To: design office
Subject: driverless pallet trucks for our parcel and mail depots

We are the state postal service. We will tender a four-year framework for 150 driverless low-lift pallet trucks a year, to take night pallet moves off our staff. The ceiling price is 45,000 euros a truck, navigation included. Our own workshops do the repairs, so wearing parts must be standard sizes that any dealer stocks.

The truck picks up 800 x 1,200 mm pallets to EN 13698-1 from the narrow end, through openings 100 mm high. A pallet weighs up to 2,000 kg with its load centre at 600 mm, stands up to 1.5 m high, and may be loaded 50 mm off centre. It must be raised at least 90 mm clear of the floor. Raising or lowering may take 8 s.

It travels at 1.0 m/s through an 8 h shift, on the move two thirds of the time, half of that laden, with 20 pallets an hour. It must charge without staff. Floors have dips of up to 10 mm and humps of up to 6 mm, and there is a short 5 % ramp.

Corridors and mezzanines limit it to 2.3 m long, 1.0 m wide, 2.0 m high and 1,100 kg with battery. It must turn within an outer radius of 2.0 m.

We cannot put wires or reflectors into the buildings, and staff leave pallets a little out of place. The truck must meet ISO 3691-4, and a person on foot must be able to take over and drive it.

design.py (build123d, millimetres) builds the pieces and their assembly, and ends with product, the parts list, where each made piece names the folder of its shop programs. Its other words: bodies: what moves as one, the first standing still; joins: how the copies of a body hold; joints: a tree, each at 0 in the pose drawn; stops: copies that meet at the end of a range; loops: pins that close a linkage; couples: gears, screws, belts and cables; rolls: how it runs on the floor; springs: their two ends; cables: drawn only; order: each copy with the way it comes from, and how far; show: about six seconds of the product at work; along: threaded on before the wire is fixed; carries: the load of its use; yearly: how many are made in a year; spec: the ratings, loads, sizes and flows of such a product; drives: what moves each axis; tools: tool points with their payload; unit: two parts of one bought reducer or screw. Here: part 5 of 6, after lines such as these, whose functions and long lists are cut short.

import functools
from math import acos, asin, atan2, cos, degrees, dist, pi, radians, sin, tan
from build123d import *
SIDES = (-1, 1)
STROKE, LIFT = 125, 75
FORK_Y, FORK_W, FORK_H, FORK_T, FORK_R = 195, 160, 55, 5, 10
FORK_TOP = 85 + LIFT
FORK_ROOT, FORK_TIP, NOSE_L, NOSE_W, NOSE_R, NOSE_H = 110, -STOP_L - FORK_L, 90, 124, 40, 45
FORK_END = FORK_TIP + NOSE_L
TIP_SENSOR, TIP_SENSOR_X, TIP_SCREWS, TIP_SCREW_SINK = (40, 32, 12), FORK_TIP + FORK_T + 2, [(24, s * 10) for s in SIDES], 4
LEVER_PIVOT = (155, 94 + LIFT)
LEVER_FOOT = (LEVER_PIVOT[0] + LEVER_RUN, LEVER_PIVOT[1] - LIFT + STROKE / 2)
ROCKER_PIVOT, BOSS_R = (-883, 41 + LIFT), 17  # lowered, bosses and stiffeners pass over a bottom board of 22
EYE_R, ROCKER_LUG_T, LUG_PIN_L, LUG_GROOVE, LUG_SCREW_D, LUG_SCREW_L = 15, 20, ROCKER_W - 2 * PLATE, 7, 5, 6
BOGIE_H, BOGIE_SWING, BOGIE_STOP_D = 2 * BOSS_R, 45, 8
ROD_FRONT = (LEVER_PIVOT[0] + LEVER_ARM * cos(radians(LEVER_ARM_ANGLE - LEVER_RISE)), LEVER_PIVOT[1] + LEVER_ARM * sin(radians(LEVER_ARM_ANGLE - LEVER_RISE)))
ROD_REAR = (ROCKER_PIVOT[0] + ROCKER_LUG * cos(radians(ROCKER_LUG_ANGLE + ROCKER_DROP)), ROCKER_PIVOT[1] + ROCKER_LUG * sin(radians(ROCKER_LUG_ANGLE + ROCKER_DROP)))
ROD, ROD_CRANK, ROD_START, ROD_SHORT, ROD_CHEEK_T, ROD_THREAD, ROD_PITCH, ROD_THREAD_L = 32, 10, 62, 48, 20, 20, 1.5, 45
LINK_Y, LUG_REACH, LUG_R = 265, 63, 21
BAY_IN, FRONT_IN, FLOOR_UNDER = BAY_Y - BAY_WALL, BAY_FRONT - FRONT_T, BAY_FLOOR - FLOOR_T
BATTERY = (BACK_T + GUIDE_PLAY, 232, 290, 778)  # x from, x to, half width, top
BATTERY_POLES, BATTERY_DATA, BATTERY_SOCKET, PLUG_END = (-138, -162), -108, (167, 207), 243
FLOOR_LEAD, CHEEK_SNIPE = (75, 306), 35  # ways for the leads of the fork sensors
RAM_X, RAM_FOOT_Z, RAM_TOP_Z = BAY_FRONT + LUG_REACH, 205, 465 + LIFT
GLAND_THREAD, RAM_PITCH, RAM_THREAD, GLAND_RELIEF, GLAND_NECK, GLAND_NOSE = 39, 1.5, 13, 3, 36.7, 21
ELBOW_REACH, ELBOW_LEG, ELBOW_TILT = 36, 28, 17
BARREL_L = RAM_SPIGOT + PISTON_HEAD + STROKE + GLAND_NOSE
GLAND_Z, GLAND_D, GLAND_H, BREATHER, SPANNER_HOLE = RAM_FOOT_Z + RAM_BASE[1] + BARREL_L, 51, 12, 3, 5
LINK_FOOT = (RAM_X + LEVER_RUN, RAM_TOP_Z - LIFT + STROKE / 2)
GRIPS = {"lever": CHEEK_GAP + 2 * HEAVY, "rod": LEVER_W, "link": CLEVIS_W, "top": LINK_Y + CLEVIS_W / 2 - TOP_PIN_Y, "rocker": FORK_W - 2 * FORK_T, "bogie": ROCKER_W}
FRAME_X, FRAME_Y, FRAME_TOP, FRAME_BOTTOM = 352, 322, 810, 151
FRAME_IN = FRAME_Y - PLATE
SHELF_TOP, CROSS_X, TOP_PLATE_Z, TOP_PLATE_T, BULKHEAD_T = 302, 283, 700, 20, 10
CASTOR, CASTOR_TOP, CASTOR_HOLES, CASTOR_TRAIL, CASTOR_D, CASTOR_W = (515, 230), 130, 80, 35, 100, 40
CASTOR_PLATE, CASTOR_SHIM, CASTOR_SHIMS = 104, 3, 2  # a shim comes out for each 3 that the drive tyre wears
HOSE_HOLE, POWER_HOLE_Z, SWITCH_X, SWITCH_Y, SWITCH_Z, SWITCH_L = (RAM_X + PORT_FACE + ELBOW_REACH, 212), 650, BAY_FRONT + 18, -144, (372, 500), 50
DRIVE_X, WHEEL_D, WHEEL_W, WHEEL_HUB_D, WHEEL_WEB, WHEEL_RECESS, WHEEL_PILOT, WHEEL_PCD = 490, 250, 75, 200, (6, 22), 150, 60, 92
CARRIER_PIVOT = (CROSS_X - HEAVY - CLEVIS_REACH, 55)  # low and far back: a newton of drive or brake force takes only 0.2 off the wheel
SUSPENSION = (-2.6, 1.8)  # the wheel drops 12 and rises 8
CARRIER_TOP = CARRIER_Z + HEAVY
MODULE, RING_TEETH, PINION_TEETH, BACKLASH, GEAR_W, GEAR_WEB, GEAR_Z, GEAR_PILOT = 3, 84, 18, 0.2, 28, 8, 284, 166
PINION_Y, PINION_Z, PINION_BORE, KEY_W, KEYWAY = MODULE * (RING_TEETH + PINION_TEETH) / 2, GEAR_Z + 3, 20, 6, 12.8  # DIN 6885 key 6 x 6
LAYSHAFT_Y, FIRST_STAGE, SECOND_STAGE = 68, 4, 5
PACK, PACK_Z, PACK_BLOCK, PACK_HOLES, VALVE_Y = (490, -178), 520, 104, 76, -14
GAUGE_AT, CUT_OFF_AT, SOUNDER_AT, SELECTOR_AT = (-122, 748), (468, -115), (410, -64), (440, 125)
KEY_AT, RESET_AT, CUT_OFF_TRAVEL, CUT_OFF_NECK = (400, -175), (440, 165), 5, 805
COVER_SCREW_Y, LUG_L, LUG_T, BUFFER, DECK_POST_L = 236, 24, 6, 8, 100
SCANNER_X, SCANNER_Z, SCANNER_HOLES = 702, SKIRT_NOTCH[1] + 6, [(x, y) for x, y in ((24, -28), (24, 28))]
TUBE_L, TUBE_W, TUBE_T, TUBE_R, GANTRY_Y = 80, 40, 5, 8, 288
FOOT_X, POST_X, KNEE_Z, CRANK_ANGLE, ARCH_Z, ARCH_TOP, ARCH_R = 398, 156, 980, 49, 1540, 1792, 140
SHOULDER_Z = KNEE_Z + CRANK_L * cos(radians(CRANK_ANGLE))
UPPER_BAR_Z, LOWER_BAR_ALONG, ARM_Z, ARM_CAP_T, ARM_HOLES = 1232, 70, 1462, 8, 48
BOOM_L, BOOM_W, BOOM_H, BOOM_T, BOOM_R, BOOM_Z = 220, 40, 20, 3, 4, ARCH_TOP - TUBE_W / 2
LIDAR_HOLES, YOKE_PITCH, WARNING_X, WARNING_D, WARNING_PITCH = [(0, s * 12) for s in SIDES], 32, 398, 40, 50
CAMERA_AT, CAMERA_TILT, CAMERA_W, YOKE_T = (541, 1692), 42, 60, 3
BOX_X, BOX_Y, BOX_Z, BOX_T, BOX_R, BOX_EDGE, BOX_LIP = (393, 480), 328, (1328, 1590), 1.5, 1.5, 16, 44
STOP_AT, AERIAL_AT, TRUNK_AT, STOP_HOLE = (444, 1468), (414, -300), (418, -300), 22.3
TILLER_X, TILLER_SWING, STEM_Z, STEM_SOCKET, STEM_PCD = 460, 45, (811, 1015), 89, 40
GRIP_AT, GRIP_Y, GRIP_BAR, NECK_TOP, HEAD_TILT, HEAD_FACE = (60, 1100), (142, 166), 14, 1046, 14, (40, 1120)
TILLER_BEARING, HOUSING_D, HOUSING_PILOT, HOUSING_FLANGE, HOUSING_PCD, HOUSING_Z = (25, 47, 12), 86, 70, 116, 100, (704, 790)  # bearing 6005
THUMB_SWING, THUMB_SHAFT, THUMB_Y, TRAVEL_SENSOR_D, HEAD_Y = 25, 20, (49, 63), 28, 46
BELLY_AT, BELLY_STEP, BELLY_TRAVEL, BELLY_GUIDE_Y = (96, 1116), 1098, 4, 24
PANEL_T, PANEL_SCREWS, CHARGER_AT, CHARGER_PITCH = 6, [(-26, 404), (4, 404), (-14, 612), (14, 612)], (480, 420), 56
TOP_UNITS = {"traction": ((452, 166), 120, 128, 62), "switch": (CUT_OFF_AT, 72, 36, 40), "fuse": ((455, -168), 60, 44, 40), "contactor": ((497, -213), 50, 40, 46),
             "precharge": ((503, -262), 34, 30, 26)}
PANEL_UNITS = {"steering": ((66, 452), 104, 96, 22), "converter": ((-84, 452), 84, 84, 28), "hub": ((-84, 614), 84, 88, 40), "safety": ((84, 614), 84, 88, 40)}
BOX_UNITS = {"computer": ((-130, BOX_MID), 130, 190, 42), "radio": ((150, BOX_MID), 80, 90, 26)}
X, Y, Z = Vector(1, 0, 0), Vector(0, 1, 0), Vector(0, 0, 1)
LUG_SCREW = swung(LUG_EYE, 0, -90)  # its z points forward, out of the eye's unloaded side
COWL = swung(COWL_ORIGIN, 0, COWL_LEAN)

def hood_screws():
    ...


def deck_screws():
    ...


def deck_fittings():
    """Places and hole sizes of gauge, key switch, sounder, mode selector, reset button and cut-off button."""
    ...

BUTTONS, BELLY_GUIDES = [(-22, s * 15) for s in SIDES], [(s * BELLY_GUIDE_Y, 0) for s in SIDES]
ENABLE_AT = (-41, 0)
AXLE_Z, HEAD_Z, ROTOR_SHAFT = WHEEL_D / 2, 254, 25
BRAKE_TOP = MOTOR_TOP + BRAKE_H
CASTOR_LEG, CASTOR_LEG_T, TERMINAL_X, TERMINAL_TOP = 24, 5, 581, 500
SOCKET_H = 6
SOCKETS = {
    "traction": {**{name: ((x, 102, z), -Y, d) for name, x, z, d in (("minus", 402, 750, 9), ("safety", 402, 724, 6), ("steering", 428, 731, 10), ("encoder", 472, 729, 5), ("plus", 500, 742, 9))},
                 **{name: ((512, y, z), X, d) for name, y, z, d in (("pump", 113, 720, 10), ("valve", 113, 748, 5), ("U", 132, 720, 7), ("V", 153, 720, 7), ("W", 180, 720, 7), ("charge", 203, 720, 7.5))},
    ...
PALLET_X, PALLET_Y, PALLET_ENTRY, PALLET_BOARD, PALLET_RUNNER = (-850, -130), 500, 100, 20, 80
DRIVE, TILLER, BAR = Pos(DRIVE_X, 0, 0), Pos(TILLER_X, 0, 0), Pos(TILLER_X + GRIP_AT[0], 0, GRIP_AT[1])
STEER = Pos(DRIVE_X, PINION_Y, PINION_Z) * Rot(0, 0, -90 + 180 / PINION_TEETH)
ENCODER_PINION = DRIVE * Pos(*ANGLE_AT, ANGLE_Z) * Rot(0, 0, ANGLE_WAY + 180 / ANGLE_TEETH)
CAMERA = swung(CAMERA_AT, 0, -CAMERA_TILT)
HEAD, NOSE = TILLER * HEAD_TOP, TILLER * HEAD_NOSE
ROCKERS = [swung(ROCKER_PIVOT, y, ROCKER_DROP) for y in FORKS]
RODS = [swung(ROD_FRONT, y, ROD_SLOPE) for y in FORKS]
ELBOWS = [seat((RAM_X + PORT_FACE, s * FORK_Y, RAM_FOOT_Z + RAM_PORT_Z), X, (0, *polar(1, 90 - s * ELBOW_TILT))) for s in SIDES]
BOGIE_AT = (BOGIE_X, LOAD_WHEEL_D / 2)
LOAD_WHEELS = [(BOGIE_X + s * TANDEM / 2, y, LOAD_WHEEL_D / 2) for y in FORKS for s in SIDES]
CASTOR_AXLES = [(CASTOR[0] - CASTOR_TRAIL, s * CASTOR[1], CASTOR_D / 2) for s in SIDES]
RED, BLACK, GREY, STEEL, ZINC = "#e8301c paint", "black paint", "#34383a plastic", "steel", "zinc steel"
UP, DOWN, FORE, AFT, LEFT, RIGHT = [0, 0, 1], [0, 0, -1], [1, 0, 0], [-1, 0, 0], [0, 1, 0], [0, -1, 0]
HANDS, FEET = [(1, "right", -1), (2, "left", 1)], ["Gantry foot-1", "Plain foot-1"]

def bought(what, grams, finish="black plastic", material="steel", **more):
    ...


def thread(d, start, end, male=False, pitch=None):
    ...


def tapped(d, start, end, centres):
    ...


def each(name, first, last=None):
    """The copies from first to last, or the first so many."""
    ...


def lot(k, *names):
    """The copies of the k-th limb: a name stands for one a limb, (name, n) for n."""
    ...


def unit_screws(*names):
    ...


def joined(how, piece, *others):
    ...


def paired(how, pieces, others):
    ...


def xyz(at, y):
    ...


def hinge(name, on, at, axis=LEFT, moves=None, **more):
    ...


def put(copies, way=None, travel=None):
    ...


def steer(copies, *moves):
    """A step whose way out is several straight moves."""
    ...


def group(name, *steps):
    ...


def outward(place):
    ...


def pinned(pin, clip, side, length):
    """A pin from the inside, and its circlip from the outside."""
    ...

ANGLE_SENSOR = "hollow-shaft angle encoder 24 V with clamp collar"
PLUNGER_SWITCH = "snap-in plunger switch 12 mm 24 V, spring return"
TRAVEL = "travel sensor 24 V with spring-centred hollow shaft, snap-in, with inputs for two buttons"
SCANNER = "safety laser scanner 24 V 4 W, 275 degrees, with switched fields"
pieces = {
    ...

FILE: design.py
    "Vehicle module": bought("vehicle input and output module 24 V 3 W with electronically fused outputs, CAN", 420, material="aluminium"),
    "Converter": bought("isolated DC-DC converter 48 V to 24 V 10 A", 450, "aluminium", "aluminium"),
    "Computer": bought("fanless industrial computer 24 V 35 W", 1600, "aluminium", "aluminium"),
    "Safety controller": bought("two-channel safety controller 24 V 5 W with speed and angle monitor, mode, enable and reset inputs and relay outputs", 420, "yellow plastic", "PC"),
    "Radio": bought("Wi-Fi client 24 V 4 W", 280, "aluminium", "aluminium"),
    "Charge guard": bought("blocking diode 48 V 60 A with 80 A fuse", 320, "aluminium", "aluminium"),
    "Charging contacts": bought("two-pole charging contact plate 48 V 60 A", 520, material="PA6"),
    "Safety scanner": bought(SCANNER, 900, "#e8b428 plastic", "aluminium", threads=tapped(5, 0, 10, SCANNER_HOLES)),
    "Scanner window": bought(SCANNER, 200, material="PC"),
    "Bumper strip": bought("self-adhesive safety contact strip 24 x 20, 24 V", 420, "black rubber", "rubber EPDM"),
    "Obstacle camera": bought("3D obstacle camera 24 V 8 W", 650, material="aluminium", threads=[thread(6, (0, s * CAMERA_W / 2, 0), (0, s * (CAMERA_W / 2 - 10), 0)) for s in SIDES]),
    "Navigation lidar": bought("navigation lidar 24 V 3 W, 360 degrees, 30 m, with inertial sensor, Ethernet", 220, "#8c9490 plastic", "aluminium", threads=tapped(4, 0, 8, LIDAR_HOLES)),
    "Pallet camera": bought("3D pallet camera 24 V 8 W", 650, material="aluminium"),
    "Screen": bought("8 inch snap-in touch screen 24 V 6 W", 620, "#b4beb4 plastic", "PC"),
    "Emergency stop button": bought("emergency stop button 22 mm, two NC contacts 24 V", 70, "#e8301c plastic", "PA6", threads=[thread(22, (0, 0, -12), (0, 0, 0), True, 1.5)]),
    **{name: bought("panel nut M22 x 1.5", 2, material="PA6", threads=[thread(22, (0, 0, 0), (0, 0, 5), pitch=1.5)]) for name in ("Stop button nut", "Deck nut")},
    "Aerial": bought("Wi-Fi rod aerial, M10 stud", 45, "white plastic", "ABS", threads=[thread(10, (0, 0, -10), (0, 0, 0), True, 1)]),
    "Aerial nut": bought("panel nut M10 x 1", 3, "nickel", "brass", threads=[thread(10, (0, 0, 0), (0, 0, 4), pitch=1)]),
    "Trunk gland": bought("cable gland M25 with bend guard", 30, material="PA6", threads=[thread(25, (0, 0, -9), (0, 0, 0), True, 1.5)]),
    "Gland nut": bought("panel nut M25 x 1.5", 5, material="PA6", threads=[thread(25, (0, 0, 0), (0, 0, 5), pitch=1.5)]),
    "Wall grommet": bought("grommet 22 x 12", 7, "black rubber", "rubber"),
    "Lid grommet": bought("grommet 22 x 12 for sheet", 2, "black rubber", "rubber"),
    "Slot grommet": bought("oval grommet 70 x 34", 5, "black rubber", "rubber"),
    "Window grommet": bought("oblong grommet 40 x 62", 9, "black rubber", "rubber"),
    "Arm sleeve": bought("flanged cable sleeve 18 x 14, cut to length", 27, "black rubber", "rubber"),
    "Foot grommet": bought("grommet 20 x 7", 3, "black rubber", "rubber"),
    "Bumper grommet": bought("grommet 9 x 5", 0.4, "black rubber", "rubber"),
    "Hose grommet": bought("grommet 26 x 21", 5, "black rubber", "rubber NBR"),
    "Boom plug": bought("tube plug 40 x 20 with two cable entries", 5, "black rubber", "rubber"),
    "Arch bush": bought("cable bush 14 x 12", 0.3, "black rubber", "rubber"),
    "Slot seal": bought("self-adhesive lip seal 26 x 28, cut to length", 95, "black rubber", "rubber EPDM"),
    "Cover buffer": bought("rubber spacer 16 x 6 x 8", 2, "black rubber", "rubber"),
    "Deck post": bought("hexagon spacer M6, male and female", 110, ZINC, threads=[thread(6, (0, 0, -10), (0, 0, 0), True), thread(6, (0, 0, DECK_POST_L), (0, 0, DECK_POST_L - 14))]),
    "Battery gauge": bought("battery gauge 24 V 1 W, M50 barrel", 90, "#50585a plastic", "PC", threads=[thread(50, (0, 0, -20), (0, 0, 0), True, 1.5)]),
    "Gauge ring": bought("panel ring M50 x 1.5", 6, material="PA6", threads=[thread(50, (0, 0, 0), (0, 0, 6), pitch=1.5)]),
    "Cut-off button": bought("mushroom knob 50, M6", 30, "#e8301c plastic", "PA6", threads=[thread(6, (0, 0, 0), (0, 0, 14))]),
    "Key switch": bought("key switch 22 mm 48 V 10 A", 50, material="PA6", threads=[thread(22, (0, 0, -18), (0, 0, 0), True, 1.5)]),
    "Mode selector": bought("key selector 22 mm 24 V, manual or automatic, two channels, key free in both", 55, material="PA6", threads=[thread(22, (0, 0, -18), (0, 0, 0), True, 1.5)]),
    "Reset button": bought("flush push button 22 mm 24 V", 20, material="PA6", threads=[thread(22, (0, 0, -18), (0, 0, 0), True, 1.5)]),
    "Sounder": bought("warning sounder 24 V 2 W", 110, material="ABS", threads=[thread(22, (0, 0, -18), (0, 0, 0), True, 1.5)]),
    "Warning lamp": bought("LED warning lamp 24 V 1 W", 30, material="PC"),
    "Tiller sensor": bought(ANGLE_SENSOR, 150, material="aluminium"),
    "Tiller sensor hub": bought(ANGLE_SENSOR, 40, STEEL),
    "Travel sensor": bought(TRAVEL, 45, material="PA6"),
    "Thumb shaft": bought(TRAVEL, 25, material="PA6"),
    "Thumb switch": bought("butterfly wing with clamp collar 20", 25, "#e8301c plastic", "PA6"),
    "Grip": bought("rubber grip 34 x 78", 60, "black rubber", "rubber"),
    "Lift button": bought("snap-in button 12 mm 24 V", 4, material="PA6"),
    "Enabling switch": bought("snap-in three-position enabling switch 24 V, two channels", 6, material="PA6"),
    "Belly switch": bought(PLUNGER_SWITCH, 3, material="PA6"),
    "Belly plunger": bought(PLUNGER_SWITCH, 1, material="PA6"),
    "Pallet": bought("wooden pallet 720 x 1000", 9000, "pine", "pine", prop=True),
    "Carton": bought("carton", 3000, "#c8a070 paint", "card", prop=True),
}

pieces["Push rod"]["threads"] = [thread(ROD_THREAD, (0, 0, 0), (-ROD_THREAD_L, 0, 0), pitch=ROD_PITCH)]
pieces["Ram barrel"]["threads"] = [thread(GLAND_THREAD, (0, 0, BARREL_L), (0, 0, BARREL_L - RAM_THREAD), pitch=RAM_PITCH)]
pieces["Ram gland"]["threads"] = [thread(GLAND_THREAD, (0, 0, 1 - RAM_THREAD), (0, 0, -GLAND_RELIEF), True, RAM_PITCH)]

# A pivot pin floats between its head and its circlip; it is listed with the body that holds its ends
bodies = {
    "frame": ["Cross plate-1"],
    "load": [*lot(1, "Back wall", "Front wall", "Bay floor", "Bay apron", ("Bay side", 2), ("Bay cheek", 4), ("Pivot lug", 8), ("Fork", 2), ("Fork nose", 2), ("Fork tip", 2), ("Fork stiffener", 4), ("Fork gusset", 4),
                  ("Pallet stop", 2), ("Heel screw", 2), ("Battery guide", 2), "Battery", ("Battery plug", 2), ("Clamp screw", 2), "Lid", ("Lid nut", 4), ("Lid washer", 4), ("Lid screw", 4), "Lid grommet",
                  "Pallet camera", ("Pallet camera screw", 2), "Wall grommet", ("Lever pin", 2), ("Large circlip", 2), ("Rocker pin", 2), ("Rocker circlip", 2), ("Top pin", 2),
                  ("Sensor lug", 2), ("Tip sensor", 2), ("Tip screw", 4), "Pallet sensor", "Junction box"), "Switch nut-3", "Wall grommet-3", *unit_screws("junction"), *each("Circlip", 5, 6)],
    "lever": lot(1, "Torsion tube", ("Lever plate", 4), ("Lever hub", 4), ("Lever bush", 8), ("Lever shim", 8), ("Pin keeper", 2), ("Rod pin", 2)) + each("Large circlip", 7, 8),
    "carrier": lot(1, "Carrier", ("Carrier lug", 2), "Carrier web", ("Carrier bush", 2), ("Carrier shim", 4), "Steering stop", "Inner race", ("Inner race screw", 8), "Traction stator", ("Motor screw", 4), "Brake", ("Brake screw", 3),
                   "Motor encoder", ("Encoder screw", 2), "Steering motor", ("Steering motor screw", 4), "Steering encoder", ("Steering encoder screw", 2)),
    "gearbox": lot(1, "Gearbox housing", "Outer race", "Ring gear", ("Outer race screw", 8)),
    "drive wheel": lot(1, "Output shaft", "Wheel hub", "Drive tyre", ("Wheel bolt", 5)),
    "layshaft": ["Layshaft-1"],
    "rotor": lot(1, "Input gear", "Traction rotor", "Brake disc", "Motor encoder hub"),
    "pinion": lot(1, "Steering shaft", "Pinion", "Key", "Pinion circlip"),
    "encoder pinion": lot(1, "Encoder shaft", "Encoder pinion", "Pinion screw"),
    "handlebar": [*lot(1, "Tiller shaft", ("Tiller bearing inner", 2), "Tiller circlip", "Tiller stop", "Tiller sensor hub", "Stem", ("Set screw", 3), "Hand guard", ("Guard screw", 3), ("Guard washer", 3), "Control head",
                       "Grip bar", "Travel sensor", ("Grip", 2), ("Bar washer", 2), ("Bar screw", 2), ("Lift button", 2), "Enabling switch", "Belly switch", ("Belly insert", 2), ("Belly screw", 2), ("Belly spring", 2)), "Spring anchor-2"],
    "thumb switches": lot(1, "Thumb shaft", ("Thumb switch", 2)),
    "cut-off": ["Switch plunger-1", "Cut-off button-1"],
    "belly button": ["Belly plunger-1", "Belly cap-1"],
    "pallet": ["Pallet-1", "Carton-1"],
    **{f"load wheel {k}": lot(k, "Load hub", "Load tyre", ("Wheel bearing outer", 2)) for k in range(1, 5)},
}

# All welds are MAG fillet or butt welds, made before coating. Screws are set with medium thread lock; those of the plastic covers have a nylon patch instead.
joins = [
    *joined("weld", "Cross plate-1", *each("Frame cheek", 4), *each("Frame shelf", 2), *each("Carrier clevis", 4)),
    *joined("weld", "Skirt-1", "Frame side-1", "Contact side-1", *each("Castor seat", 2), "Scanner seat-1"),
    *joined("weld", "Top plate-1", "Frame side-1", "Contact side-1", "Bulkhead-1", "Pack hanger-1", "Anchor post-1", *each("Link hanger", 4), *each("Cover lug", 3, 6)),
    *joined("weld", "Back wall-1", "Bay floor-1", *each("Bay side", 2), *each("Bay cheek", 4), *each("Fork", 2), *each("Fork gusset", 4)),
    *joined("weld", "Front wall-1", "Bay floor-1", *each("Bay side", 2), *each("Pivot lug", 8)),
    *joined("weld", "Bay apron-1", "Bay floor-1", *each("Bay side", 2), *each("Bay cheek", 4)),
    *joined("weld", "Torsion tube-1", *each("Lever plate", 2, 3)),
    *joined("weld", "Bay floor-1", *each("Battery guide", 2), *each("Bay side", 2), *each("Bay cheek", 4)),
    *joined("weld", "Carrier-1", *each("Carrier lug", 2), "Carrier web-1"),
    *joined("weld", "Carrier web-1", *each("Carrier lug", 2)),
    *joined("weld", "Arch-1", *each("Gantry post", 2), "Boom-1"),
    *joined("weld", "Boom-1", "Yoke pad-1"),
    *paired("weld", each("Lever plate", 2, 3), each("Pin keeper", 2)),
    *joined("glue", "Slot seal-1", "Seal bar-1"),
    *joined("weld", "Bumper rail-1", "Bumper carrier-1"),
    *joined("glue", "Bumper strip-1", "Bumper rail-1"),
    *joined("glue", "Lamp pane-1", "Box cover-1"),
    *joined("snap", "Screen-1", "Box cover-1"),
    *joined("press", "Battery-1", *each("Battery plug", 2)),  # pushed in by hand, and latched
    *joined("press", "Lid-1", *each("Lid nut", 4), "Lid grommet-1"),
    *paired("press", ["Back wall-1", "Bay floor-1"], ["Wall grommet-1", "Wall grommet-3"]),
    *joined("press", "Box tray-1", *each("Box nut", 4)),
    *joined("press", "Box cover-1", *each("Standoff", 4)),
    *paired("press", ["Arch-1", "Boom-1", *each("Frame shelf", 2)], ["Arch bush-1", "Boom plug-1", *each("Hose grommet", 2)]),
    *paired("press", lot(1, "Bumper carrier", "Gantry foot", "Bulkhead"), lot(1, "Bumper grommet", "Foot grommet", "Slot grommet")),
    *joined("press", "Rack plate-1", *each("Arm sleeve", 2)),
    *joined("press", "Top plate-1", "Window grommet-1", "Wall grommet-2"),
    *joined("press", "Carrier-1", "Steering stop-1"),
    *joined("glue", "Drive tyre-1", "Wheel hub-1"),  # the tread is cast onto its primed hub by a tyre maker
    *joined("press", "Traction rotor-1", "Brake disc-1"),  # the disc floats on a splined hub, which is what is pressed on
    *joined("clamp", "Motor encoder hub-1", "Traction rotor-1"),
    *joined("press", "Tiller housing-1", *each("Housing stop", 2), *each("Tiller bearing outer", 2)),
    *joined("press", "Tiller shaft-1", "Tiller stop-1", *each("Tiller bearing inner", 2)),
    *joined("clamp", "Tiller sensor hub-1", "Tiller shaft-1"),
    *joined("press", "Grip bar-1", *each("Grip", 2)),
    *[[switch, "Thumb shaft-1", "clamp"] for switch in each("Thumb switch", 2)],
    *joined("snap", "Control head-1", *each("Lift button", 2), "Enabling switch-1", "Belly switch-1", "Travel sensor-1"),
    *joined("press", "Control head-1", *each("Belly insert", 2)),
    *joined("glue", "Belly cap-1", "Belly plunger-1"),
    *joined("rests", "Carton-1", "Pallet-1"),
]
for k in range(1, 5):
    joins += [*joined("glue", f"Load hub-{k}", f"Load tyre-{k}"), *joined("press", f"Load hub-{k}", *lot(k, ("Wheel bearing outer", 2))),
              *joined("press", f"Load axle-{k}", *lot(k, ("Wheel bearing inner", 2)))]  # slid through by hand; the spacers keep the wheel in its place

joints = [
    hinge("suspension", "frame", xyz(CARRIER_PIVOT, 0), RIGHT, "carrier", range=list(SUSPENSION)),  # below 0 the wheel follows a dip in the floor
    hinge("steering", "carrier", (DRIVE_X, 0, GEAR_Z), UP, "gearbox", range=[-90, 90]),
    hinge("pinion", "carrier", (DRIVE_X, PINION_Y, PINION_Z), UP),
    hinge("encoder pinion", "carrier", ENCODER_PINION.position, UP),
    hinge("traction", "gearbox", (DRIVE_X, 0, AXLE_Z), LEFT, "drive wheel"),
    hinge("layshaft", "gearbox", (DRIVE_X, LAYSHAFT_Y, HEAD_Z), UP),
    hinge("rotor", "gearbox", (DRIVE_X, 0, GEAR_Z), UP),
    hinge("handlebar", "frame", (TILLER_X, 0, HOUSING_Z[1]), UP, range=[-TILLER_SWING, TILLER_SWING], holds_by="hand"),
    hinge("thumb switches", "handlebar", BAR.position, range=[-THUMB_SWING, THUMB_SWING], holds_by=["Travel sensor-1", "Thumb shaft-1"]),  # the sensor's own spring centres them
    {"name": "belly button", "type": "slide", "on": "handlebar", "moves": "belly button", "at": list(NOSE.position), "axis": FORE, "range": [-BELLY_TRAVEL, 0]},
    {"name": "cut-off", "type": "slide", "on": "frame", "moves": "cut-off", "at": [*CUT_OFF_AT, CUT_OFF_NECK], "axis": UP, "range": [-CUT_OFF_TRAVEL, 0],
     "holds_by": ["Battery switch-1", "Switch plunger-1"]},  # the switch's own detent keeps it in or out
    hinge("lever", "frame", xyz(LEVER_FOOT, 0)),
    hinge("load", "lever", xyz(LEVER_PIVOT, 0)),
]
loops = []
for k, hand, s in HANDS:
    y, frame_side = s * FORK_Y, ("Frame side-1", "Contact side-1")[k - 1]
    bodies |= {
        f"{hand} link": lot(k, "Top link", ("Link bush", 2), ("Link shim", 2)),
        f"{hand} rod": lot(k, "Push rod", ("Rod cheek", 2), "Eye bolt", "Eye bush", "Lock nut", ("Lug bush", 2)),
        f"{hand} rocker": lot(k, "Rocker lug", ("Arm lug", 2), "Rocker web", ("Rocker arm", 2), ("Rocker bush", 2), ("Rocker shim", 2), "Lug pin", "Lug screw", ("Arm bush", 2), ("Bogie stop", 2)),
        f"{hand} bogie": [*lot(k, ("Bogie plate", 2), ("Load axle", 2), ("Wheel bearing inner", 4), ("Wheel spacer", 4), ("Axle circlip", 4), ("Bogie shim", 4), "Bogie pin"), f"Circlip-{k + 6}"],
        f"{hand} ram": lot(k, "Ram base", "Ram barrel", "Ram gland", "Rod guide", "Wiper", "Port fitting"),
        f"{hand} piston": lot(k, "Piston", "Piston guide", "Piston seal"),
        f"{hand} castor": lot(k, "Castor fork", ("Castor bush", 2), ("Thread guard", 2), "Castor axle", "Castor nut"),
        f"{hand} castor wheel": lot(k, "Castor wheel"),
    }
    joins += [
        *joined("weld", f"Frame shelf-{k}", frame_side, "Bulkhead-1", *lot(k, ("Frame cheek", 2), "Castor gusset", "Cover lug")),
        *joined("weld", f"Castor gusset-{k}", frame_side, f"Castor seat-{k}"),
        *joined("weld", f"Fork-{k}", *lot(k, "Fork nose", "Fork tip", ("Fork stiffener", 2), ("Fork gusset", 2), ("Bay cheek", 2))),
        *joined("weld", f"Fork nose-{k}", f"Fork tip-{k}", f"Sensor lug-{k}"),
        *[[plate, hub, "weld"] for plate in lot(k, ("Lever plate", 2)) for hub in lot(k, ("Lever hub", 2))],
        *paired("press", [hub for hub in lot(k, ("Lever hub", 2)) for _ in SIDES], lot(k, ("Lever bush", 4))),
        *joined("press", f"Top link-{k}", *lot(k, ("Link bush", 2))),
        *joined("weld", f"Push rod-{k}", *lot(k, ("Rod cheek", 2))),
        *joined("weld", f"Rocker web-{k}", *lot(k, "Rocker lug", ("Arm lug", 2))),
        *paired("weld", lot(k, ("Rocker arm", 2)), lot(k, ("Arm lug", 2))),
        *paired("press", lot(k, ("Rocker arm", 2), ("Arm lug", 2), "Eye bolt"), lot(k, ("Rocker bush", 2), ("Rocker bush", 2), "Eye bush")),
        *paired("press", lot(k, ("Rod cheek", 2), ("Rocker arm", 2), "Carrier lug"), lot(k, ("Lug bush", 2), ("Arm bush", 2), "Carrier bush")),
        *paired("press", lot(k, ("Rocker arm", 2)), lot(k, ("Bogie stop", 2))),
        *[[axle, plate, "press"] for axle in lot(k, ("Load axle", 2)) for plate in lot(k, ("Bogie plate", 2))],  # a transition fit, kept by the circlips
        *joined("weld", f"Ram base-{k}", f"Ram barrel-{k}"),
        *joined("weld", FEET[k - 1], "Seal bar-1", *lot(k, "Foot flange", "Gantry crank", "Foot guard")),
        *joined("weld", f"Gantry crank-{k}", f"Gantry post-{k}", "Crossbar-1"),
        *joined("weld", f"Gantry post-{k}", f"Box arm-{k}", "Crossbar-2"),
        *joined("weld", f"Box arm-{k}", f"Arm cap-{k}"),
    ]
    joints += [
        hinge(f"{hand} ram", "frame", (RAM_X, y, RAM_FOOT_Z)),
        {"name": "lift" if k == 1 else "left piston", "type": "slide", "on": f"{hand} ram", "moves": f"{hand} piston", "at": [RAM_X, y, GLAND_Z], "axis": UP, **({"range": [-LIFT, STROKE - LIFT]} if k == 1 else {})},
        hinge(f"{hand} link", "frame", xyz(LINK_FOOT, s * LINK_Y)),
        hinge(f"{hand} rod", "lever", xyz(ROD_FRONT, y)),
        hinge(f"{hand} rocker", "load", xyz(ROCKER_PIVOT, y)),
        hinge(f"{hand} bogie", f"{hand} rocker", xyz(BOGIE_AT, y), range=[-BOGIE_SWING, BOGIE_SWING], holds_by="load"),  # the floor keeps it level; it swings when a wheel climbs a board
        *[hinge(f"load wheel {j}", f"{hand} bogie", LOAD_WHEELS[j - 1]) for j in (2 * k - 1, 2 * k)],
        hinge(f"{hand} castor", "frame", (CASTOR[0], s * CASTOR[1], CASTOR_TOP), UP),
        hinge(f"{hand} castor wheel", f"{hand} castor", CASTOR_AXLES[k - 1]),
    ]
    loops += [{"between": pair, "at": at, "axis": LEFT} for pair, at in (
        ([f"{hand} piston", "load"], [RAM_X, y, RAM_TOP_Z]), ([f"{hand} link", "load"], [RAM_X, s * LINK_Y, RAM_TOP_Z]), ([f"{hand} rod", f"{hand} rocker"], xyz(ROD_REAR, y)))]
joints.append({"name": "pallet", "type": "slide", "on": "load", "moves": "pallet", "at": [PALLET_X[1], 0, FORK_TOP], "axis": AFT, "range": [0, PALLET_X[1] - FORK_TIP + 30], "loose": True})


def fork_steps(k):
    return [group(f"fork {k}", put(f"Fork-{k}"), put(lot(k, ("Fork stiffener", 2)), DOWN, 60), put(f"Fork nose-{k}", AFT, 20), put(f"Sensor lug-{k}", DOWN, 20), put(f"Fork tip-{k}", UP, 20)), put(f"@fork {k}", DOWN, 80)]


def sideways(copies, travel):
    """A pair that goes on from both sides, the right one first."""
    return [put(copy, Y * s, travel) for copy, s in zip(copies, SIDES)]


def wheel_steps(k):
    first, second = [lot(j, "Wheel bearing inner", "Wheel bearing outer") for j in (2 * k - 1, 2 * k)]
    return group(f"load wheel {k}", put(lot(k, "Load hub", "Load tyre")), put(first, RIGHT, 20), put(second, LEFT, 20), put(f"Load axle-{k}", LEFT, 100),
                 *sideways(lot(k, ("Wheel spacer", 2)), 20))


def linkage_steps(k, s):
    """Rocker, bogie and rod are pinned together, and the rod to the lever, with its eye at the half turn that leaves the lowered tip 85 to 89 high."""
    clips, shims = lot(k, ("Axle circlip", 4)), lot(k, ("Bogie shim", 4))
    return [group(
        f"linkage {k}", put(f"Rocker web-{k}"), put(f"Rocker lug-{k}", Plane(ROCKERS[0]).x_dir, 20), *sideways(lot(k, ("Arm lug", 2)), 30), *sideways(lot(k, ("Rocker arm", 2)), 20),
        *sideways(lot(k, ("Rocker bush", 2)), 25), *[put(copy, Y * -s, 20) for copy, s in zip(lot(k, ("Arm bush", 2)), SIDES)], *sideways(lot(k, ("Bogie stop", 2)), 30),
        group(f"rod {k}", put(f"Push rod-{k}"), *sideways(lot(k, ("Rod cheek", 2)), 10), *sideways(lot(k, ("Lug bush", 2)), 25),
              group(f"eye {k}", put(f"Eye bolt-{k}"), put(f"Eye bush-{k}", LEFT, 35), put(f"Lock nut-{k}", -ROD_WAY, 50)), put(f"@eye {k}", ROD_WAY, 45)),
        put(f"@rod {k}", UP, 50), put(f"Lug pin-{k}", LEFT, LUG_PIN_L + 20), put(f"Lug screw-{k}", outward(ROCKERS[0] * LUG_SCREW), 20),
        group(f"bogie {k}", put(f"Bogie plate-{2 * k - 1}"), *[step for j in (2 * k - 1, 2 * k) for step in (wheel_steps(j), put(f"@load wheel {j}", LEFT, 20))],
              put(f"Bogie plate-{2 * k}", LEFT, 20), *sideways([clips[::2], clips[1::2]], 10), *sideways(shims[::2], 10), *sideways(shims[1::2], 10)),
        put(f"@bogie {k}", DOWN, 90), *pinned(f"Bogie pin-{k}", f"Circlip-{k + 6}", s, GRIPS["bogie"]), *sideways(lot(k, ("Rocker shim", 2)), 10)),
        put(f"@linkage {k}", DOWN, 60), *pinned(f"Rod pin-{k}", f"Large circlip-{k + 6}", s, GRIPS["rod"])]


def lever_steps():
    """Each side is welded, then bored and reamed lying flat; the torsion tube is welded between them on two mandrels through the hubs, and the bushes go in last."""
    steps, bushes, shims = [put("Torsion tube-1")], each("Lever bush", 8), each("Lever shim", 8)
    for k, _, s in HANDS:
        inner, outer = lot(k, ("Lever plate", 2))[::s]
        steps += [group(f"lever side {k}", put(inner), put(lot(k, ("Lever hub", 2)), Y * s, 25), put(outer, Y * s, 25), put(f"Pin keeper-{k}", Y * -s, 10)), put(f"@lever side {k}", Y * s, 20)]
    return [*steps, *sideways([bushes[::2], bushes[1::2]], 25), *sideways([shims[::2], shims[1::2]], 10)]


def ram_steps(k, s):
    return [group(f"ram {k}", put(f"Ram base-{k}"), put(f"Ram barrel-{k}", UP, 15), group(f"piston {k}", put(f"Piston-{k}"), put(f"Piston guide-{k}", DOWN, 30), put(f"Piston seal-{k}", DOWN, 20)), put(f"@piston {k}", UP, 105),
                  group(f"gland {k}", put(f"Ram gland-{k}"), put(f"Rod guide-{k}", DOWN, 25), put(f"Wiper-{k}", UP, 15)), put(f"@gland {k}", UP, 195)),
            put(f"@ram {k}", DOWN, 450), steer(f"Port fitting-{k}", (28, 0, 0), (0, -s * 130, 0), (300, 0, 0)), *pinned(f"Lever pin-{k + 4}", f"Large circlip-{k + 4}", s, GRIPS["lever"]),
            group(f"link {k}", put(f"Top link-{k}"), put(lot(k, ("Link bush", 2)), LEFT, 30), *sideways(lot(k, ("Link shim", 2)), 10)), put(f"@link {k}", DOWN, 60),
            *pinned(f"Link pin-{k}", f"Circlip-{k}", s, GRIPS["link"])]


def castor_steps(k, s):
    return [*[put(shim, DOWN, 140) for shim in lot(k, ("Castor shim", CASTOR_SHIMS))[::-1]], put(lot(k, "Castor plate", "Castor fork"), DOWN, 135), put(lot(k, ("Castor screw", 4)), DOWN, 130),
            group(f"castor wheel {k}", put(f"Castor wheel-{k}"), *sideways(lot(k, ("Castor bush", 2)), 25)), put(f"@castor wheel {k}", DOWN, 110),
            put(lot(k, ("Thread guard", 2)), DOWN, 100), put(f"Castor axle-{k}", Y * -s, 80), steer(f"Castor nut-{k}", (0, s * 22, 0), (0, 0, -70))]


ROD_WAY = Plane(RODS[0]).x_dir
COVER_WAYS = [outward(place) for place in hood_screws() + deck_screws()]
order = [
    put("Cross plate-1"), put(each("Frame cheek", 4), FORE, 20), put(each("Carrier clevis", 4), AFT, 20), put(each("Frame shelf", 2), UP, 20), put("Bulkhead-1", UP, 20), put(each("Cover lug", 2), UP, 20),
    group("top", put("Top plate-1"), put(["Pack hanger-1", *each("Link hanger", 4), *each("Cover lug", 3, 4)], DOWN, 20), put(["Anchor post-1", *each("Cover lug", 5, 6)], UP, 20)), put("@top", UP, 200),
    # The pin bores are reamed in line now, while both sides of the frame are still open.
    put(each("Castor gusset", 2), DOWN, 20), *sideways(["Frame side-1", "Contact side-1"], 20),
    put(each("Castor seat", 2), DOWN, 20), put("Skirt-1", FORE, 270), put("Scanner seat-1", UP, 80), put(each("Hose grommet", 2), UP, 30),
    put("Slot grommet-1", FORE, 15), put(["Window grommet-1", "Wall grommet-2"], DOWN, 25),
    put(each("Lift switch", 2), FORE, 20), steer(each("Switch nut", 2), (25, 0, 0), (0, 60, 0), (280, 0, 0)), put("Controller plate-1", FORE, 60), put(each("Plate screw", 4), FORE, 280),
    put(lot(1, "Steering controller", "Converter", "Vehicle module", "Safety controller"), FORE, 14), put(unit_screws(*PANEL_UNITS), FORE, 280),
    *[step for k, _, s in HANDS for step in ram_steps(k, s)],
    group("load", put("Back wall-1"), put("Bay floor-1", FORE, 20), put(each("Battery guide", 2), UP, 20), put(each("Bay cheek", 4), DOWN, 20), *fork_steps(1), *fork_steps(2), put(each("Fork gusset", 4), FORE, 110),
          put("Bay apron-1", FORE, 20), put("Front wall-1", FORE, 20), put(each("Pivot lug", 8), FORE, 20), *sideways(each("Bay side", 2), 20),
          group("linkage", *lever_steps(), *[step for k, _, s in HANDS for step in linkage_steps(k, s)]), put("@linkage", DOWN, 260),
          *[step for k, _, s in HANDS for step in (*pinned(f"Rocker pin-{k}", f"Rocker circlip-{k}", s, GRIPS["rocker"]), *pinned(f"Lever pin-{k}", f"Large circlip-{k}", s, GRIPS["lever"]))],
          *sideways(each("Pallet stop", 2), 15), *sideways(each("Heel screw", 2), 30), put(each("Tip sensor", 2), DOWN, 20), put(each("Tip screw", 4), DOWN, 25),
          put("Pallet sensor-1", AFT, 50), put("Switch nut-3", AFT, 12), put("Wall grommet-3", DOWN, 25), put("Junction box-1", AFT, 20), put(unit_screws("junction"), AFT, 130)),
    put("@load", AFT, 140),
    # For a new seal, a top pin slides inward along its lane between the controllers, the gland is unscrewed and the piston drawn upward.
    *[step for k, _, s in HANDS for step in (*pinned(f"Lever pin-{k + 2}", f"Large circlip-{k + 2}", s, GRIPS["lever"]), steer(f"Top pin-{k}", (0, -s * (GRIPS["top"] + 8), 0), (12, 0, 0), (0, -s * 90, 0), (300, 0, 0)), put(f"Circlip-{k + 4}", Y * s, 10))],
    steer("Charge guard-1", (0, -10, 0), (220, 0, 0)), put(unit_screws("charge"), RIGHT, 130),
    *[step for k, _, s in HANDS for step in castor_steps(k, s)],
    group("carrier", put("Carrier-1"), put(each("Carrier lug", 2), DOWN, 20), put("Carrier web-1", AFT, 40), put(each("Carrier bush", 2), LEFT, 30), put("Steering stop-1", DOWN, 25),
          put(["Steering encoder-1", "Encoder shaft-1"], UP, 55), put(each("Steering encoder screw", 2), UP, 45), put("Encoder pinion-1", DOWN, 30), put("Pinion screw-1", Plane(ENCODER_PINION).x_dir, 20),
          *sideways([each("Carrier shim", 4)[::2], each("Carrier shim", 4)[1::2]], 10)),
    steer("@carrier", (110, 0, 0), (0, 0, 110), (300, 0, 0)), *[step for k, _, s in HANDS for step in pinned(f"Link pin-{k + 2}", f"Circlip-{k + 2}", s, GRIPS["link"])],
    group("steering", put(["Steering motor-1", "Steering shaft-1"]), put("Key-1", Plane(STEER).x_dir, 10)), steer("@steering", (0, 0, 68), (200, 0, 0)),
    steer(each("Steering motor screw", 4), (0, 0, 230), (200, 0, 0)), *[steer(copy, (0, 0, -40), (0, -100, 0), (0, 0, -260)) for copy in lot(1, "Pinion", "Pinion circlip")],
    put("Power pack-1", FORE, 200), put(each("Pack screw", 2), FORE, 115),
    put(each("Spring", 2), FORE, 80), steer(each("Spring post", 2), (0, 0, 160), (80, 0, 0)), put(each("Spring cap", 2), FORE, 80), put(each("Spring bolt", 2), UP, 340),
    group("gearbox", put(["Gearbox housing-1", "Input gear-1", "Layshaft-1", "Output shaft-1"]), put("Ring gear-1", UP, 35), put(["Inner race-1", "Outer race-1"], UP, 30), put(each("Outer race screw", 8), UP, 35),
          group("drive wheel", put("Wheel hub-1"), put("Drive tyre-1", RIGHT, 80)), put("@drive wheel", RIGHT, 120), put(each("Wheel bolt", 5), RIGHT, 50)),
    put("@gearbox", DOWN, 330), put(each("Inner race screw", 8), UP, 35),
    group("motor", put(["Traction stator-1", "Traction rotor-1"]), put(["Brake-1", "Brake disc-1"], UP, 75), put(each("Brake screw", 3), UP, 60),
          put(["Motor encoder-1", "Motor encoder hub-1"], UP, 30), put(each("Encoder screw", 2), UP, 30)),
    # The motor's greased spline slides into the gearbox's input gear under its own weight, as the wheel is turned by hand.
    steer("@motor", (0, 0, 62), (260, 0, 0)), put(each("Motor screw", 4), UP, 400),
    put("Charging contacts-1", LEFT, 20), put(each("Contact screw", 2), LEFT, 30),
    # The battery is charged in place; it lifts out once the lid and the gantry, on its eight screws, are off.
    put("Battery-1", UP, 500), put(each("Clamp screw", 2), UP, 500), put(each("Battery plug", 2), FORE, 25),
    put("Wall grommet-1", AFT, 20), put("Pallet camera-1", AFT, 20), put(each("Pallet camera screw", 2), AFT, 20),
    group("lid", put("Lid-1"), *sideways([each("Lid nut", 3, 4), each("Lid nut", 2)], 10)), put("@lid", UP, 160), put("Lid grommet-1", RIGHT, 25),
    *[step for name in ("Lid washer", "Lid screw") for step in sideways([each(name, 2), each(name, 3, 4)], 30)],
    group("tiller", put("Tiller bridge-1"),
          group("housing", put("Tiller housing-1"), put(each("Housing stop", 2), UP, 20), put(lot(1, "Tiller bearing inner", "Tiller bearing outer"), DOWN, 15), put(lot(2, "Tiller bearing inner", "Tiller bearing outer"), UP, 15),
                group("tiller shaft", put("Tiller shaft-1"), put("Tiller stop-1", FORE, 15), put("Spring anchor-2", AFT, 15)), put("@tiller shaft", UP, 130), put("Tiller circlip-1", DOWN, 30)),
          put("@housing", UP, 40), put(each("Housing screw", 4), UP, 25), put(["Tiller sensor-1", "Tiller sensor hub-1"], DOWN, 25), put(each("Sensor screw", 2), DOWN, 20)),
    put("@tiller", UP, 140), put(each("Bridge screw", 4), UP, 35), put("Spring anchor-1", FORE, 12), put("Centring spring-1", UP, 20),
    put(lot(1, "Traction controller", "Main fuse", "Contactor", "Precharge unit"), UP, 30), put(["Battery switch-1", "Switch plunger-1"], UP, 30), put(unit_screws(*TOP_UNITS), UP, 130), put(each("Deck post", 2), UP, 15),
    put(["Safety scanner-1", "Scanner window-1"], UP, 70), put(each("Scanner screw", 2), DOWN, 15),
    group("bumper", put("Bumper carrier-1"), put("Bumper rail-1", FORE, 20), put("Bumper strip-1", FORE, 20), put("Bumper grommet-1", FORE, 10)), put("@bumper", DOWN, 125), put(each("Bumper screw", 4), AFT, 20),
    group("gantry", put("Arch-1"), put("Boom-1", FORE, 20), put("Yoke pad-1", DOWN, 10), put(each("Gantry post", 2), DOWN, 20), put("Crossbar-2", AFT, 70), put(each("Box arm", 2), FORE, 20), put(each("Arm cap", 2), FORE, 20),
          put(each("Gantry crank", 2), DOWN, 20), put("Crossbar-1", UP, 120), put(FEET, DOWN, 20), put(each("Foot flange", 2), DOWN, 20), put("Seal bar-1", AFT, 20), *sideways(each("Foot guard", 2), 20),
          put("Slot seal-1", AFT, 20), put("Foot grommet-1", RIGHT, 10), put("Arch bush-1", FORE, 330), put("Boom plug-1", FORE, 12), put("Navigation lidar-1", UP, 25), put(each("Lidar screw", 2), DOWN, 20),
          put("Warning lamp-1", DOWN, 18), put(each("Lamp screw", 2), DOWN, 30), put("Camera yoke-1", DOWN, 20), put(each("Yoke screw", 2), DOWN, 12), put("Obstacle camera-1", Plane(CAMERA).x_dir, 80), *sideways(each("Camera screw", 2), 15)),
    put("@gantry", UP, 240), put(each("Foot screw", 8), UP, 200),
    group("tray", put("Box tray-1"), put(each("Box nut", 2), UP, 10), put(each("Box nut", 3, 4), DOWN, 10)), put("@tray", FORE, 20),
    put("Rack plate-1", FORE, 90), put(each("Arm screw", 4), FORE, 20), put(each("Arm sleeve", 2), FORE, 215), put(["Computer-1", "Radio-1"], FORE, 30), put(unit_screws(*BOX_UNITS), FORE, 130),
    *sideways(each("Emergency stop button", 2), 45), *sideways(each("Stop button nut", 2)[::-1], 45),
    put("Aerial-1", UP, 15), put("Aerial nut-1", DOWN, 12), put("Trunk gland-1", DOWN, 12), put("Gland nut-1", UP, 12),
    group("box cover", put("Box cover-1"), put(each("Standoff", 4), FORE, 20), put("Lamp pane-1", AFT, 20), put("Lamp board-1", AFT, 10), put(each("Board screw", 4), AFT, 10), put("Screen-1", FORE, 40)),

    put("@box cover", FORE, 50), put(each("Box screw", 2), DOWN, 12), put(each("Box screw", 3, 4), UP, 12),
    *[put(f"Cover buffer-{k}", way, 10) for k, way in enumerate(COVER_WAYS, 1)],
    steer("Hood-1", (8, 0, 0), Plane(COWL).z_dir * 140, (200, 0, 0)),
    group("deck", put("Deck cover-1"), *[put(copy, Vector(outward(place)) * s, 30) for (place, _), *pair in zip(deck_fittings(), lot(1, "Battery gauge", "Key switch", "Sounder", "Mode selector", "Reset button"), lot(1, "Gauge ring", ("Deck nut", 4)))
                                         for copy, s in zip(pair, (1, -1))]),
    steer("@deck", (8, 0, 0), (0, 0, 110), (250, 0, 0)), put("Cut-off button-1", UP, 20),
    *[steer(f"{name}-{k}", Vector(way) * 30, (250, 0, 0)) for k, way in enumerate(COVER_WAYS, 1) for name in ("Cover washer", "Cover screw")],
    # For service the cut-off button is unscrewed and the deck cover slides up the stem, which bares the fuses and frees the hood; its leads are drawn without their service loops
    put("Stem-1", UP, 95), steer(each("Set screw", 3), (-40, 0, 0), (0, 150, 0), (250, 0, 0)), put("Hand guard-1", UP, 20), put(each("Guard washer", 3), UP, 120), put(each("Guard screw", 3), UP, 120),
    group("head", put("Control head-1"), put([*each("Lift button", 2), "Enabling switch-1"], outward(HEAD), 22), put(["Travel sensor-1", "Thumb shaft-1"], LEFT, 115), *sideways(each("Thumb switch", 2), 20),
          put(each("Belly insert", 2), FORE, 40), put(["Belly switch-1", "Belly plunger-1"], FORE, 15), put(each("Belly spring", 2), FORE, 30), put("Belly cap-1", FORE, 20), put(each("Belly screw", 2), FORE, 50)),
    put("@head", UP, 60), put(each("Grip", 2), UP, 50), put("Grip bar-1", LEFT, 340), *sideways(each("Bar washer", 2), 10), *sideways(each("Bar screw", 2), 20),
    put("Pallet-1", UP, 110), put("Carton-1", UP, 20),
]


def lead(d, finish, *points):
    """A cable round the corners (x, y, z) or (x, y, z, radius); a body's name holds for the points after it."""
    body, corners = "frame", []
    for point in points:
        if isinstance(point, str):
            body = point
        else:
            point = tuple(point)
            corners.append((body, Vector(point[:3]), point[3] if point[3:] else 3.4 * d))
    ways = [(b[1] - a[1]).normalized() for a, b in zip(corners, corners[1:])]
    through = [[corners[0][0], corners[0][1], ways[0]]]
    for (body, at, radius), before, after in zip(corners[1:], ways, ways[1:]):
        reach = radius * tan(radians(before.get_angle(after)) / 2)
        through += [[body, at - before * reach, before], [body, at + after * reach, after]] if reach > 1 else [[body, at, after]]
    through.append([corners[-1][0], corners[-1][1], ways[-1]])
    return {"d": d, "finish": finish, "through": [[body, [round(v, 2) for v in at], [round(v, 4) for v in way]] for body, at, way in through]}


def port(unit, name, out=0):
    """The mouth of a socket, or a point that far in front of it."""
    at, way, _ = SOCKETS[unit][name]
    return Vector(at) + way * (SOCKET_H + out)


def into(unit, name, out):
    """The last corner of a lead, that far in front of a socket, and the socket's mouth."""
    return port(unit, name, out), port(unit, name)


def out_of(unit, name, out):
    return into(unit, name, out)[::-1]


def down_to(unit, name, z):
    """Drops from that height to a socket on top of a unit."""
    return into(unit, name, z - port(unit, name).Z)


def up_from(unit, name, z):
    return down_to(unit, name, z)[::-1]


def battery_loop(start, x, y, y_slot, low):
    """Hangs in a loop in front of the battery, and leaves through the slots in front wall and bulkhead."""
    z = BATTERY[3] + 16
    return "load", (start, y, z), (x, y, z), "frame", (x, y, low, 50), (x, y_slot, low, 50), (x, y_slot, POWER_HOLE_Z)


def up_the_gantry(y, z_arm):
    """Inside foot, crank and post, and out through the arm."""
    return (FOOT_X, y, KNEE_Z), (POST_X, y, SHOULDER_Z), (POST_X, y, z_arm)


def down_the_stem(y, dx=0, low=660):
    return (TILLER_X + dx, y, 1068), (TILLER_X + dx, y, HOUSING_Z[1]), "frame", (TILLER_X + dx, y, low)


def along_the_fork(side):
    """From a tip sensor, clipped onto the outer stiffener's upper edge, and up behind the back wall."""
    x, low, y, high = TIP_SENSOR_X + TIP_SENSOR[0], FORK_TOP - FORK_H + 6, side * (FORK_Y + 68), FORK_TOP - 12.5
    return "load", (x, side * FORK_Y, low), (x + 18, side * FORK_Y, low), (FORK_END - 2, y, high), (FORK_ROOT + 14, y, high), (FORK_ROOT + 14, y, 330)


def to_junction(name, dx, dy, low):
    """Up through the bay's floor, and forward beside the battery."""
    x, y = FLOOR_LEAD[0] + dx, FLOOR_LEAD[1] + dy
    return (x, y, low), (x, y, port("junction", name).Z), *into("junction", name, 40)


def from_the_boom(name, y, z, dx, dy, dz):
    """Through the arch's bush at (y, z) from its middle, down the right post at dx, and through the arm's sleeve at (dy, dz)."""
    x, side = POST_X + dx, dy - GANTRY_Y
    return (260, y, BOOM_Z + z), (x, y, BOOM_Z + z), (x, side, BOOM_Z + z, ARCH_R), (x, side, ARM_Z + dz), (port("computer", name).X, side, ARM_Z + dz), *into("computer", name, 18)


def on_head(x, y, z):
    return (HEAD * Pos(x, y, z)).position


def under_deck(k, depth, dy=0):
    return (deck_fittings()[k][0] * Pos(0, 0, -depth)).position + Y * dy


def bow(name, end):
    """A slack loop from the safety controller to the side of the motor, which rocks 25 forward and 17 back with the suspension."""
    z = port("safety", name).Z
    corners = [port("safety", name, 16), (BOW_X, BOW_Y, z), (DRIVE_X, BOW_Y, z)]
    return lead(SOCKETS["safety"][name][2], SHEATH, port("safety", name), *[(*at, BOW_R) for at in corners], "carrier", end)


def hose(*points):
    """Bent to 55, and straight for its ferrules at both ends."""
    return lead(11, SHEATH, *[point if isinstance(point, str) else (*point, 55) for point in points])


def to_ram(k, hand, length):
    """Slanting down through the shelf onto an elbow."""
    return (ELBOWS[k] * Pos(length, 0, ELBOW_REACH)).position, f"{hand} ram", (ELBOWS[k] * Pos(ELBOW_LEG, 0, ELBOW_REACH)).position


SHEATH, PLUS, PHASE, PALE = "black rubber", "red plastic", "orange plastic", "#c8ccc4 plastic"
BOW_X, BOW_Y, BOW_R = 452, 140, 20
LOOP_X, RISER_X, ENCODER_Z, SENSOR_X, SENSOR_Z = FRONT_IN - 13, 395, BRAKE_TOP + 19, TILLER_X + GRIP_AT[0], GRIP_AT[1] - TRAVEL_SENSOR_D / 2

# Rails
# 48 V, 125 A, 25 mm2 cores: battery, plug, battery switch under the cut-off button, main fuse, contactor, traction controller; the minus core goes straight to that controller.
# 48 V, 60 A, 16 mm2 cores, charging: contacts, blocking diode and 80 A fuse, battery side of the contactor. So a stop parts the drives from battery and charger alike, and a flat battery takes charge.
# The battery's BMS reports to the vehicle module, and the computer starts and stops the charger by radio; off the charger the contacts are dead.
# 48 V, 25 A, 2 x 4 mm2, switched: 30 A fuse in the traction controller, steering controller; a third core hands on the key feed.
# 48 V, 7 A, 2.5 and 1 mm2 cores: 10 A fuse in the fuse holder, key switch, converter and the drives' key input, so their logic runs with the contactor open. With the key out, nothing draws current.
# 48 V, 2.3 A, 1 mm2 cores, precharge: 10 A fuse, precharge unit, drive side of the contactor. The coil signal first closes that unit's relay; its 22 ohm fill the drives' 10 mF in 0.7 s,
# and only within 3 V of the battery does the signal go on to the coil, so the contactor makes 100 A at most. Relay and contactor drop together.
# 24 V, 10 A, 2 x 1.5 mm2: converter, vehicle module, which shares it out to safety controller, sensors and deck, and by the trunk to the control box.
# Traction motor (100 A peak, three 10 mm2 cores), pump motor (25 A, 2 x 4 mm2), lowering valve and one output of the motor encoder: the traction controller, each by its own lead.
# Steering motor and its encoder: the steering controller, by one hybrid lead.
# Lift switches, tiller sensor, travel sensor with the lift buttons, gauge, sounder: inputs and outputs of the vehicle module. CAN leads join it to the three controllers; they carry no load current.
# The front wall swings to within 7 mm of the lift switches at both ends of the stroke: lowered it covers both, raised only the upper one. Each switch is set in its thread and locked.
# Navigation lidar, both cameras, screen, lamp board, warning lamp, radio: the computer, which matches the lidar's scans to its map of the hall.
# Stop circuit, two channels, each device on its own cores to the safety controller: both stop buttons, the battery switch's auxiliary contacts, belly switch, enabling switch, mode selector, reset button,
# scanner, contact strip, steering encoder, the motor encoder's second output, and through the junction box both tip sensors and the pallet sensor.
# It drops the contactor's coil, the safe torque off of both drives and the brake by four leads of its own; neither computer nor vehicle module lies in that path.
# Stop buttons, battery switch, contact strip and a change of mode drop all four, and stay latched until the reset button is pressed and let go.
# Scanner, tip sensors, belly switch and enabling switch stop travel, steering and pump by torque off and brake alone; the contactor stays in.
# Automatic: the handlebar is dead. Speed and steering angle pick the scanner's field; 1 m/s is allowed within 14 degrees of straight ahead, and beyond that 0.24 m/s over the sine of the angle,
# so that no flank swings out faster than 0.3 m/s. Forks first it is held to 0.3 m/s (ISO 3691-4) and stops for what a tip sensor sees within 300; the pallet sensor ends an entry and frees the lift.
# Manual: the computer's orders are locked out, and scanner and tip sensors muted; the drives have torque only while the enabling switch is held in its middle position, and at most 0.3 m/s.
cables = [
    # 48 V
    lead(9, PLUS, *battery_loop(PLUG_END, LOOP_X, BATTERY_POLES[0], -12, 544), (RISER_X, -12, POWER_HOLE_Z), (RISER_X, -12, 786), *down_to("switch", "battery", 786)),
    lead(9, SHEATH, *battery_loop(PLUG_END, LOOP_X, BATTERY_POLES[1], 12, 526), (RISER_X, 12, POWER_HOLE_Z), (RISER_X, 12, 750), *into("traction", "minus", 30)),
    lead(9, PLUS, *up_from("switch", "out", 792), *down_to("fuse", "in", 792)),
    lead(9, PLUS, *up_from("fuse", "out", 792), *down_to("contactor", "in", 792)),
    lead(9, PLUS, *out_of("contactor", "out", 100), (514, -50, 742), (514, 30, 742), *into("traction", "plus", 30)),
    lead(7.5, PLUS, *out_of("contactor", "charge", 85), (534, -45, 714), (538, -5, 671), (538, 222, 671), (534, 222, 560), port("charge", "plus", 42) + Z * 70, *into("charge", "plus", 42)),
    lead(7.5, SHEATH, *out_of("traction", "charge", 31), (549, 203, 600), port("charge", "minus", 56) + Z * 110, *into("charge", "minus", 56)),
    *[lead(7.5, finish, (CHARGER_AT[0] + s * 4.5, FRAME_IN, CHARGER_AT[1]), (CHARGER_AT[0] + s * 4.5, FRAME_Y, CHARGER_AT[1])) for s, finish in zip(SIDES, (SHEATH, PLUS))],
    *[lead(7, PHASE, *out_of("traction", name, 31), (549, port("traction", name).Y, 630 - 14 * k), "carrier", (TERMINAL_X - 4, y, 572 - 14 * k), (TERMINAL_X, y, TERMINAL_TOP))
      for k, (name, y) in enumerate(zip("UVW", (-20, 0, 20)))],
    lead(10, SHEATH, port("traction", "pump"), (550, 113, 720, 30.5), (550, 113, 658, 30.5), (548, 40, 658), (548, PACK[1] + 14, 658)),
    lead(5, SHEATH, *out_of("traction", "valve", 30), (548, 90, 720), (562, 70, 680), (562, -110, 676), (562, -140, 630), (562, PACK[1] + VALVE_Y, 600), (562, PACK[1] + VALVE_Y, PACK_Z + 13)),
    lead(10, SHEATH, *out_of("traction", "steering", 36), (381, 27, 731), port("steering", "supply")),
    lead(8, SHEATH, *out_of("steering", "motor", 44), "carrier", (432, PINION_Y, 600), (DRIVE_X, PINION_Y, 600), (DRIVE_X, PINION_Y, CARRIER_TOP + 215)),
    lead(4.5, PLUS, *up_from("fuse", "key", 770), under_deck(1, 44, 5), under_deck(1, 24, 5)),
    lead(4.5, PLUS, under_deck(1, 24, -5), under_deck(1, 48, -5), (366, -170, 766), (366, -80, 766), (374, -31, 766), (374, -31, 560), (378, -19, 520), *into("converter", "key", 17)),
    lead(3, PLUS, under_deck(1, 24) + X * 6, under_deck(1, 62) + X * 6, (368.8, -160, 752), (368.8, 130, 752), (376, 168, 782), *down_to("traction", "key", 782)),
    lead(3, PLUS, *up_from("fuse", "precharge", 758), (470, -235, 758), *down_to("precharge", "fuse", 758)),
    lead(3, PLUS, *up_from("precharge", "drives", 766), *down_to("contactor", "precharge", 766)),
    lead(4.5, SHEATH, *up_from("traction", "converter", 788), (374, 110, 788), (374, 40, 780), (374, -22, 780), (374, -22, 570), (373, -12, 520), (380, -12, 470), *into("converter", "minus", 24)),

    # 24 V and signals of the vehicle module
    lead(6, SHEATH, *out_of("converter", "hub", 38), *into("hub", "converter", 26)),
    lead(5, SHEATH, *battery_loop(BATTERY_SOCKET[1], LOOP_X - 14, BATTERY_DATA, 0, 566), (386, 0, POWER_HOLE_Z), *into("hub", "battery", 34)),
    lead(6, SHEATH, *up_from("traction", "hub", 790), (385, 70, 788), (384, 20, 772), *down_to("hub", "traction", 772)),
    lead(6, SHEATH, *out_of("hub", "steering", 26), *into("steering", "hub", 21)),
    lead(6, SHEATH, port("hub", "safety"), port("safety", "hub")),
    *[lead(4, SHEATH, (SWITCH_X + SWITCH_L, SWITCH_Y, z), (x, SWITCH_Y, z), (x, -90, z + 30), *into("hub", name, x - 378)) for name, z, x in (("down", SWITCH_Z[0], 420), ("up", SWITCH_Z[1], 404))],
    lead(4, SHEATH, (TILLER_X - 26, -14, TOP_PLATE_Z - 18), (TILLER_X - 26, -14, 662), (440, -40, 655), *into("hub", "tiller", 26)),
    lead(6, SHEATH, "handlebar", (SENSOR_X, -2, SENSOR_Z), (SENSOR_X, -2, 1063), *down_the_stem(-2), (TILLER_X, -50, 660), *into("hub", "handlebar", 46)),
    *[lead(3, SHEATH, "handlebar", on_head(*at, -12), on_head(*at, -42), (SENSOR_X, at[1], 1072), (SENSOR_X, at[1], SENSOR_Z)) for at in BUTTONS],
    lead(4, SHEATH, under_deck(0, 26), under_deck(0, 42), (516, -92, 768), *down_to("hub", "gauge", 764)),
    lead(4, SHEATH, under_deck(2, 16), under_deck(2, 34), *down_to("hub", "sounder", 780)),
    lead(16, PALE, port("computer", "trunk"), (*TRUNK_AT, 1410), (*TRUNK_AT, 1240, 200), (396, -252, 1080, 200), (400, -252, 738), *down_to("hub", "trunk", 738)),

    # Stop circuit
    *[lead(4, SHEATH, port("safety", hand), (FOOT_X, y, z), *up_the_gantry(y, ARM_Z), *in_box, (STOP_AT[0], s * 264, STOP_AT[1]), (STOP_AT[0], s * (BOX_Y - 42), STOP_AT[1]))
      for hand, s, z, y, in_box in (("right", -1, 640, GANTRY_Y + 2.5, [(424, GANTRY_Y + 2.5, ARM_Z), (424, GANTRY_Y, 1572), (STOP_AT[0], 200, 1572), (STOP_AT[0], -264, 1572)]),
                                    ("left", 1, 652, GANTRY_Y - 2.5, [(416, GANTRY_Y - 2.5, ARM_Z), (416, 264, 1440), (STOP_AT[0], 264, 1436)]))],
    lead(4, SHEATH, *out_of("switch", "safety", 26), (420, -56, 750), (385, -34, 756), (385, 40, 756), *down_to("safety", "switch", 756)),
    lead(4, SHEATH, "handlebar", (NOSE * Pos(0, -6, -8)).position, (NOSE * Pos(3.5, -34, -8)).position, (SENSOR_X + 8, 5, 1068), *down_the_stem(2.7, 2.1), (TILLER_X, 40, 660), *into("safety", "belly", 30)),
    lead(4, SHEATH, "handlebar", on_head(ENABLE_AT[0], 2.7, -18), on_head(ENABLE_AT[0], 2.7, -25), *down_the_stem(2.7, -2.1), (TILLER_X - 12, 32, 660), *into("safety", "enable", 24)),
    *[lead(4, SHEATH, under_deck(k, 24), under_deck(k, 42), (x, 100, 771), *down_to("safety", name, 771)) for k, name, x in ((3, "mode", 428), (4, "reset", 414))],
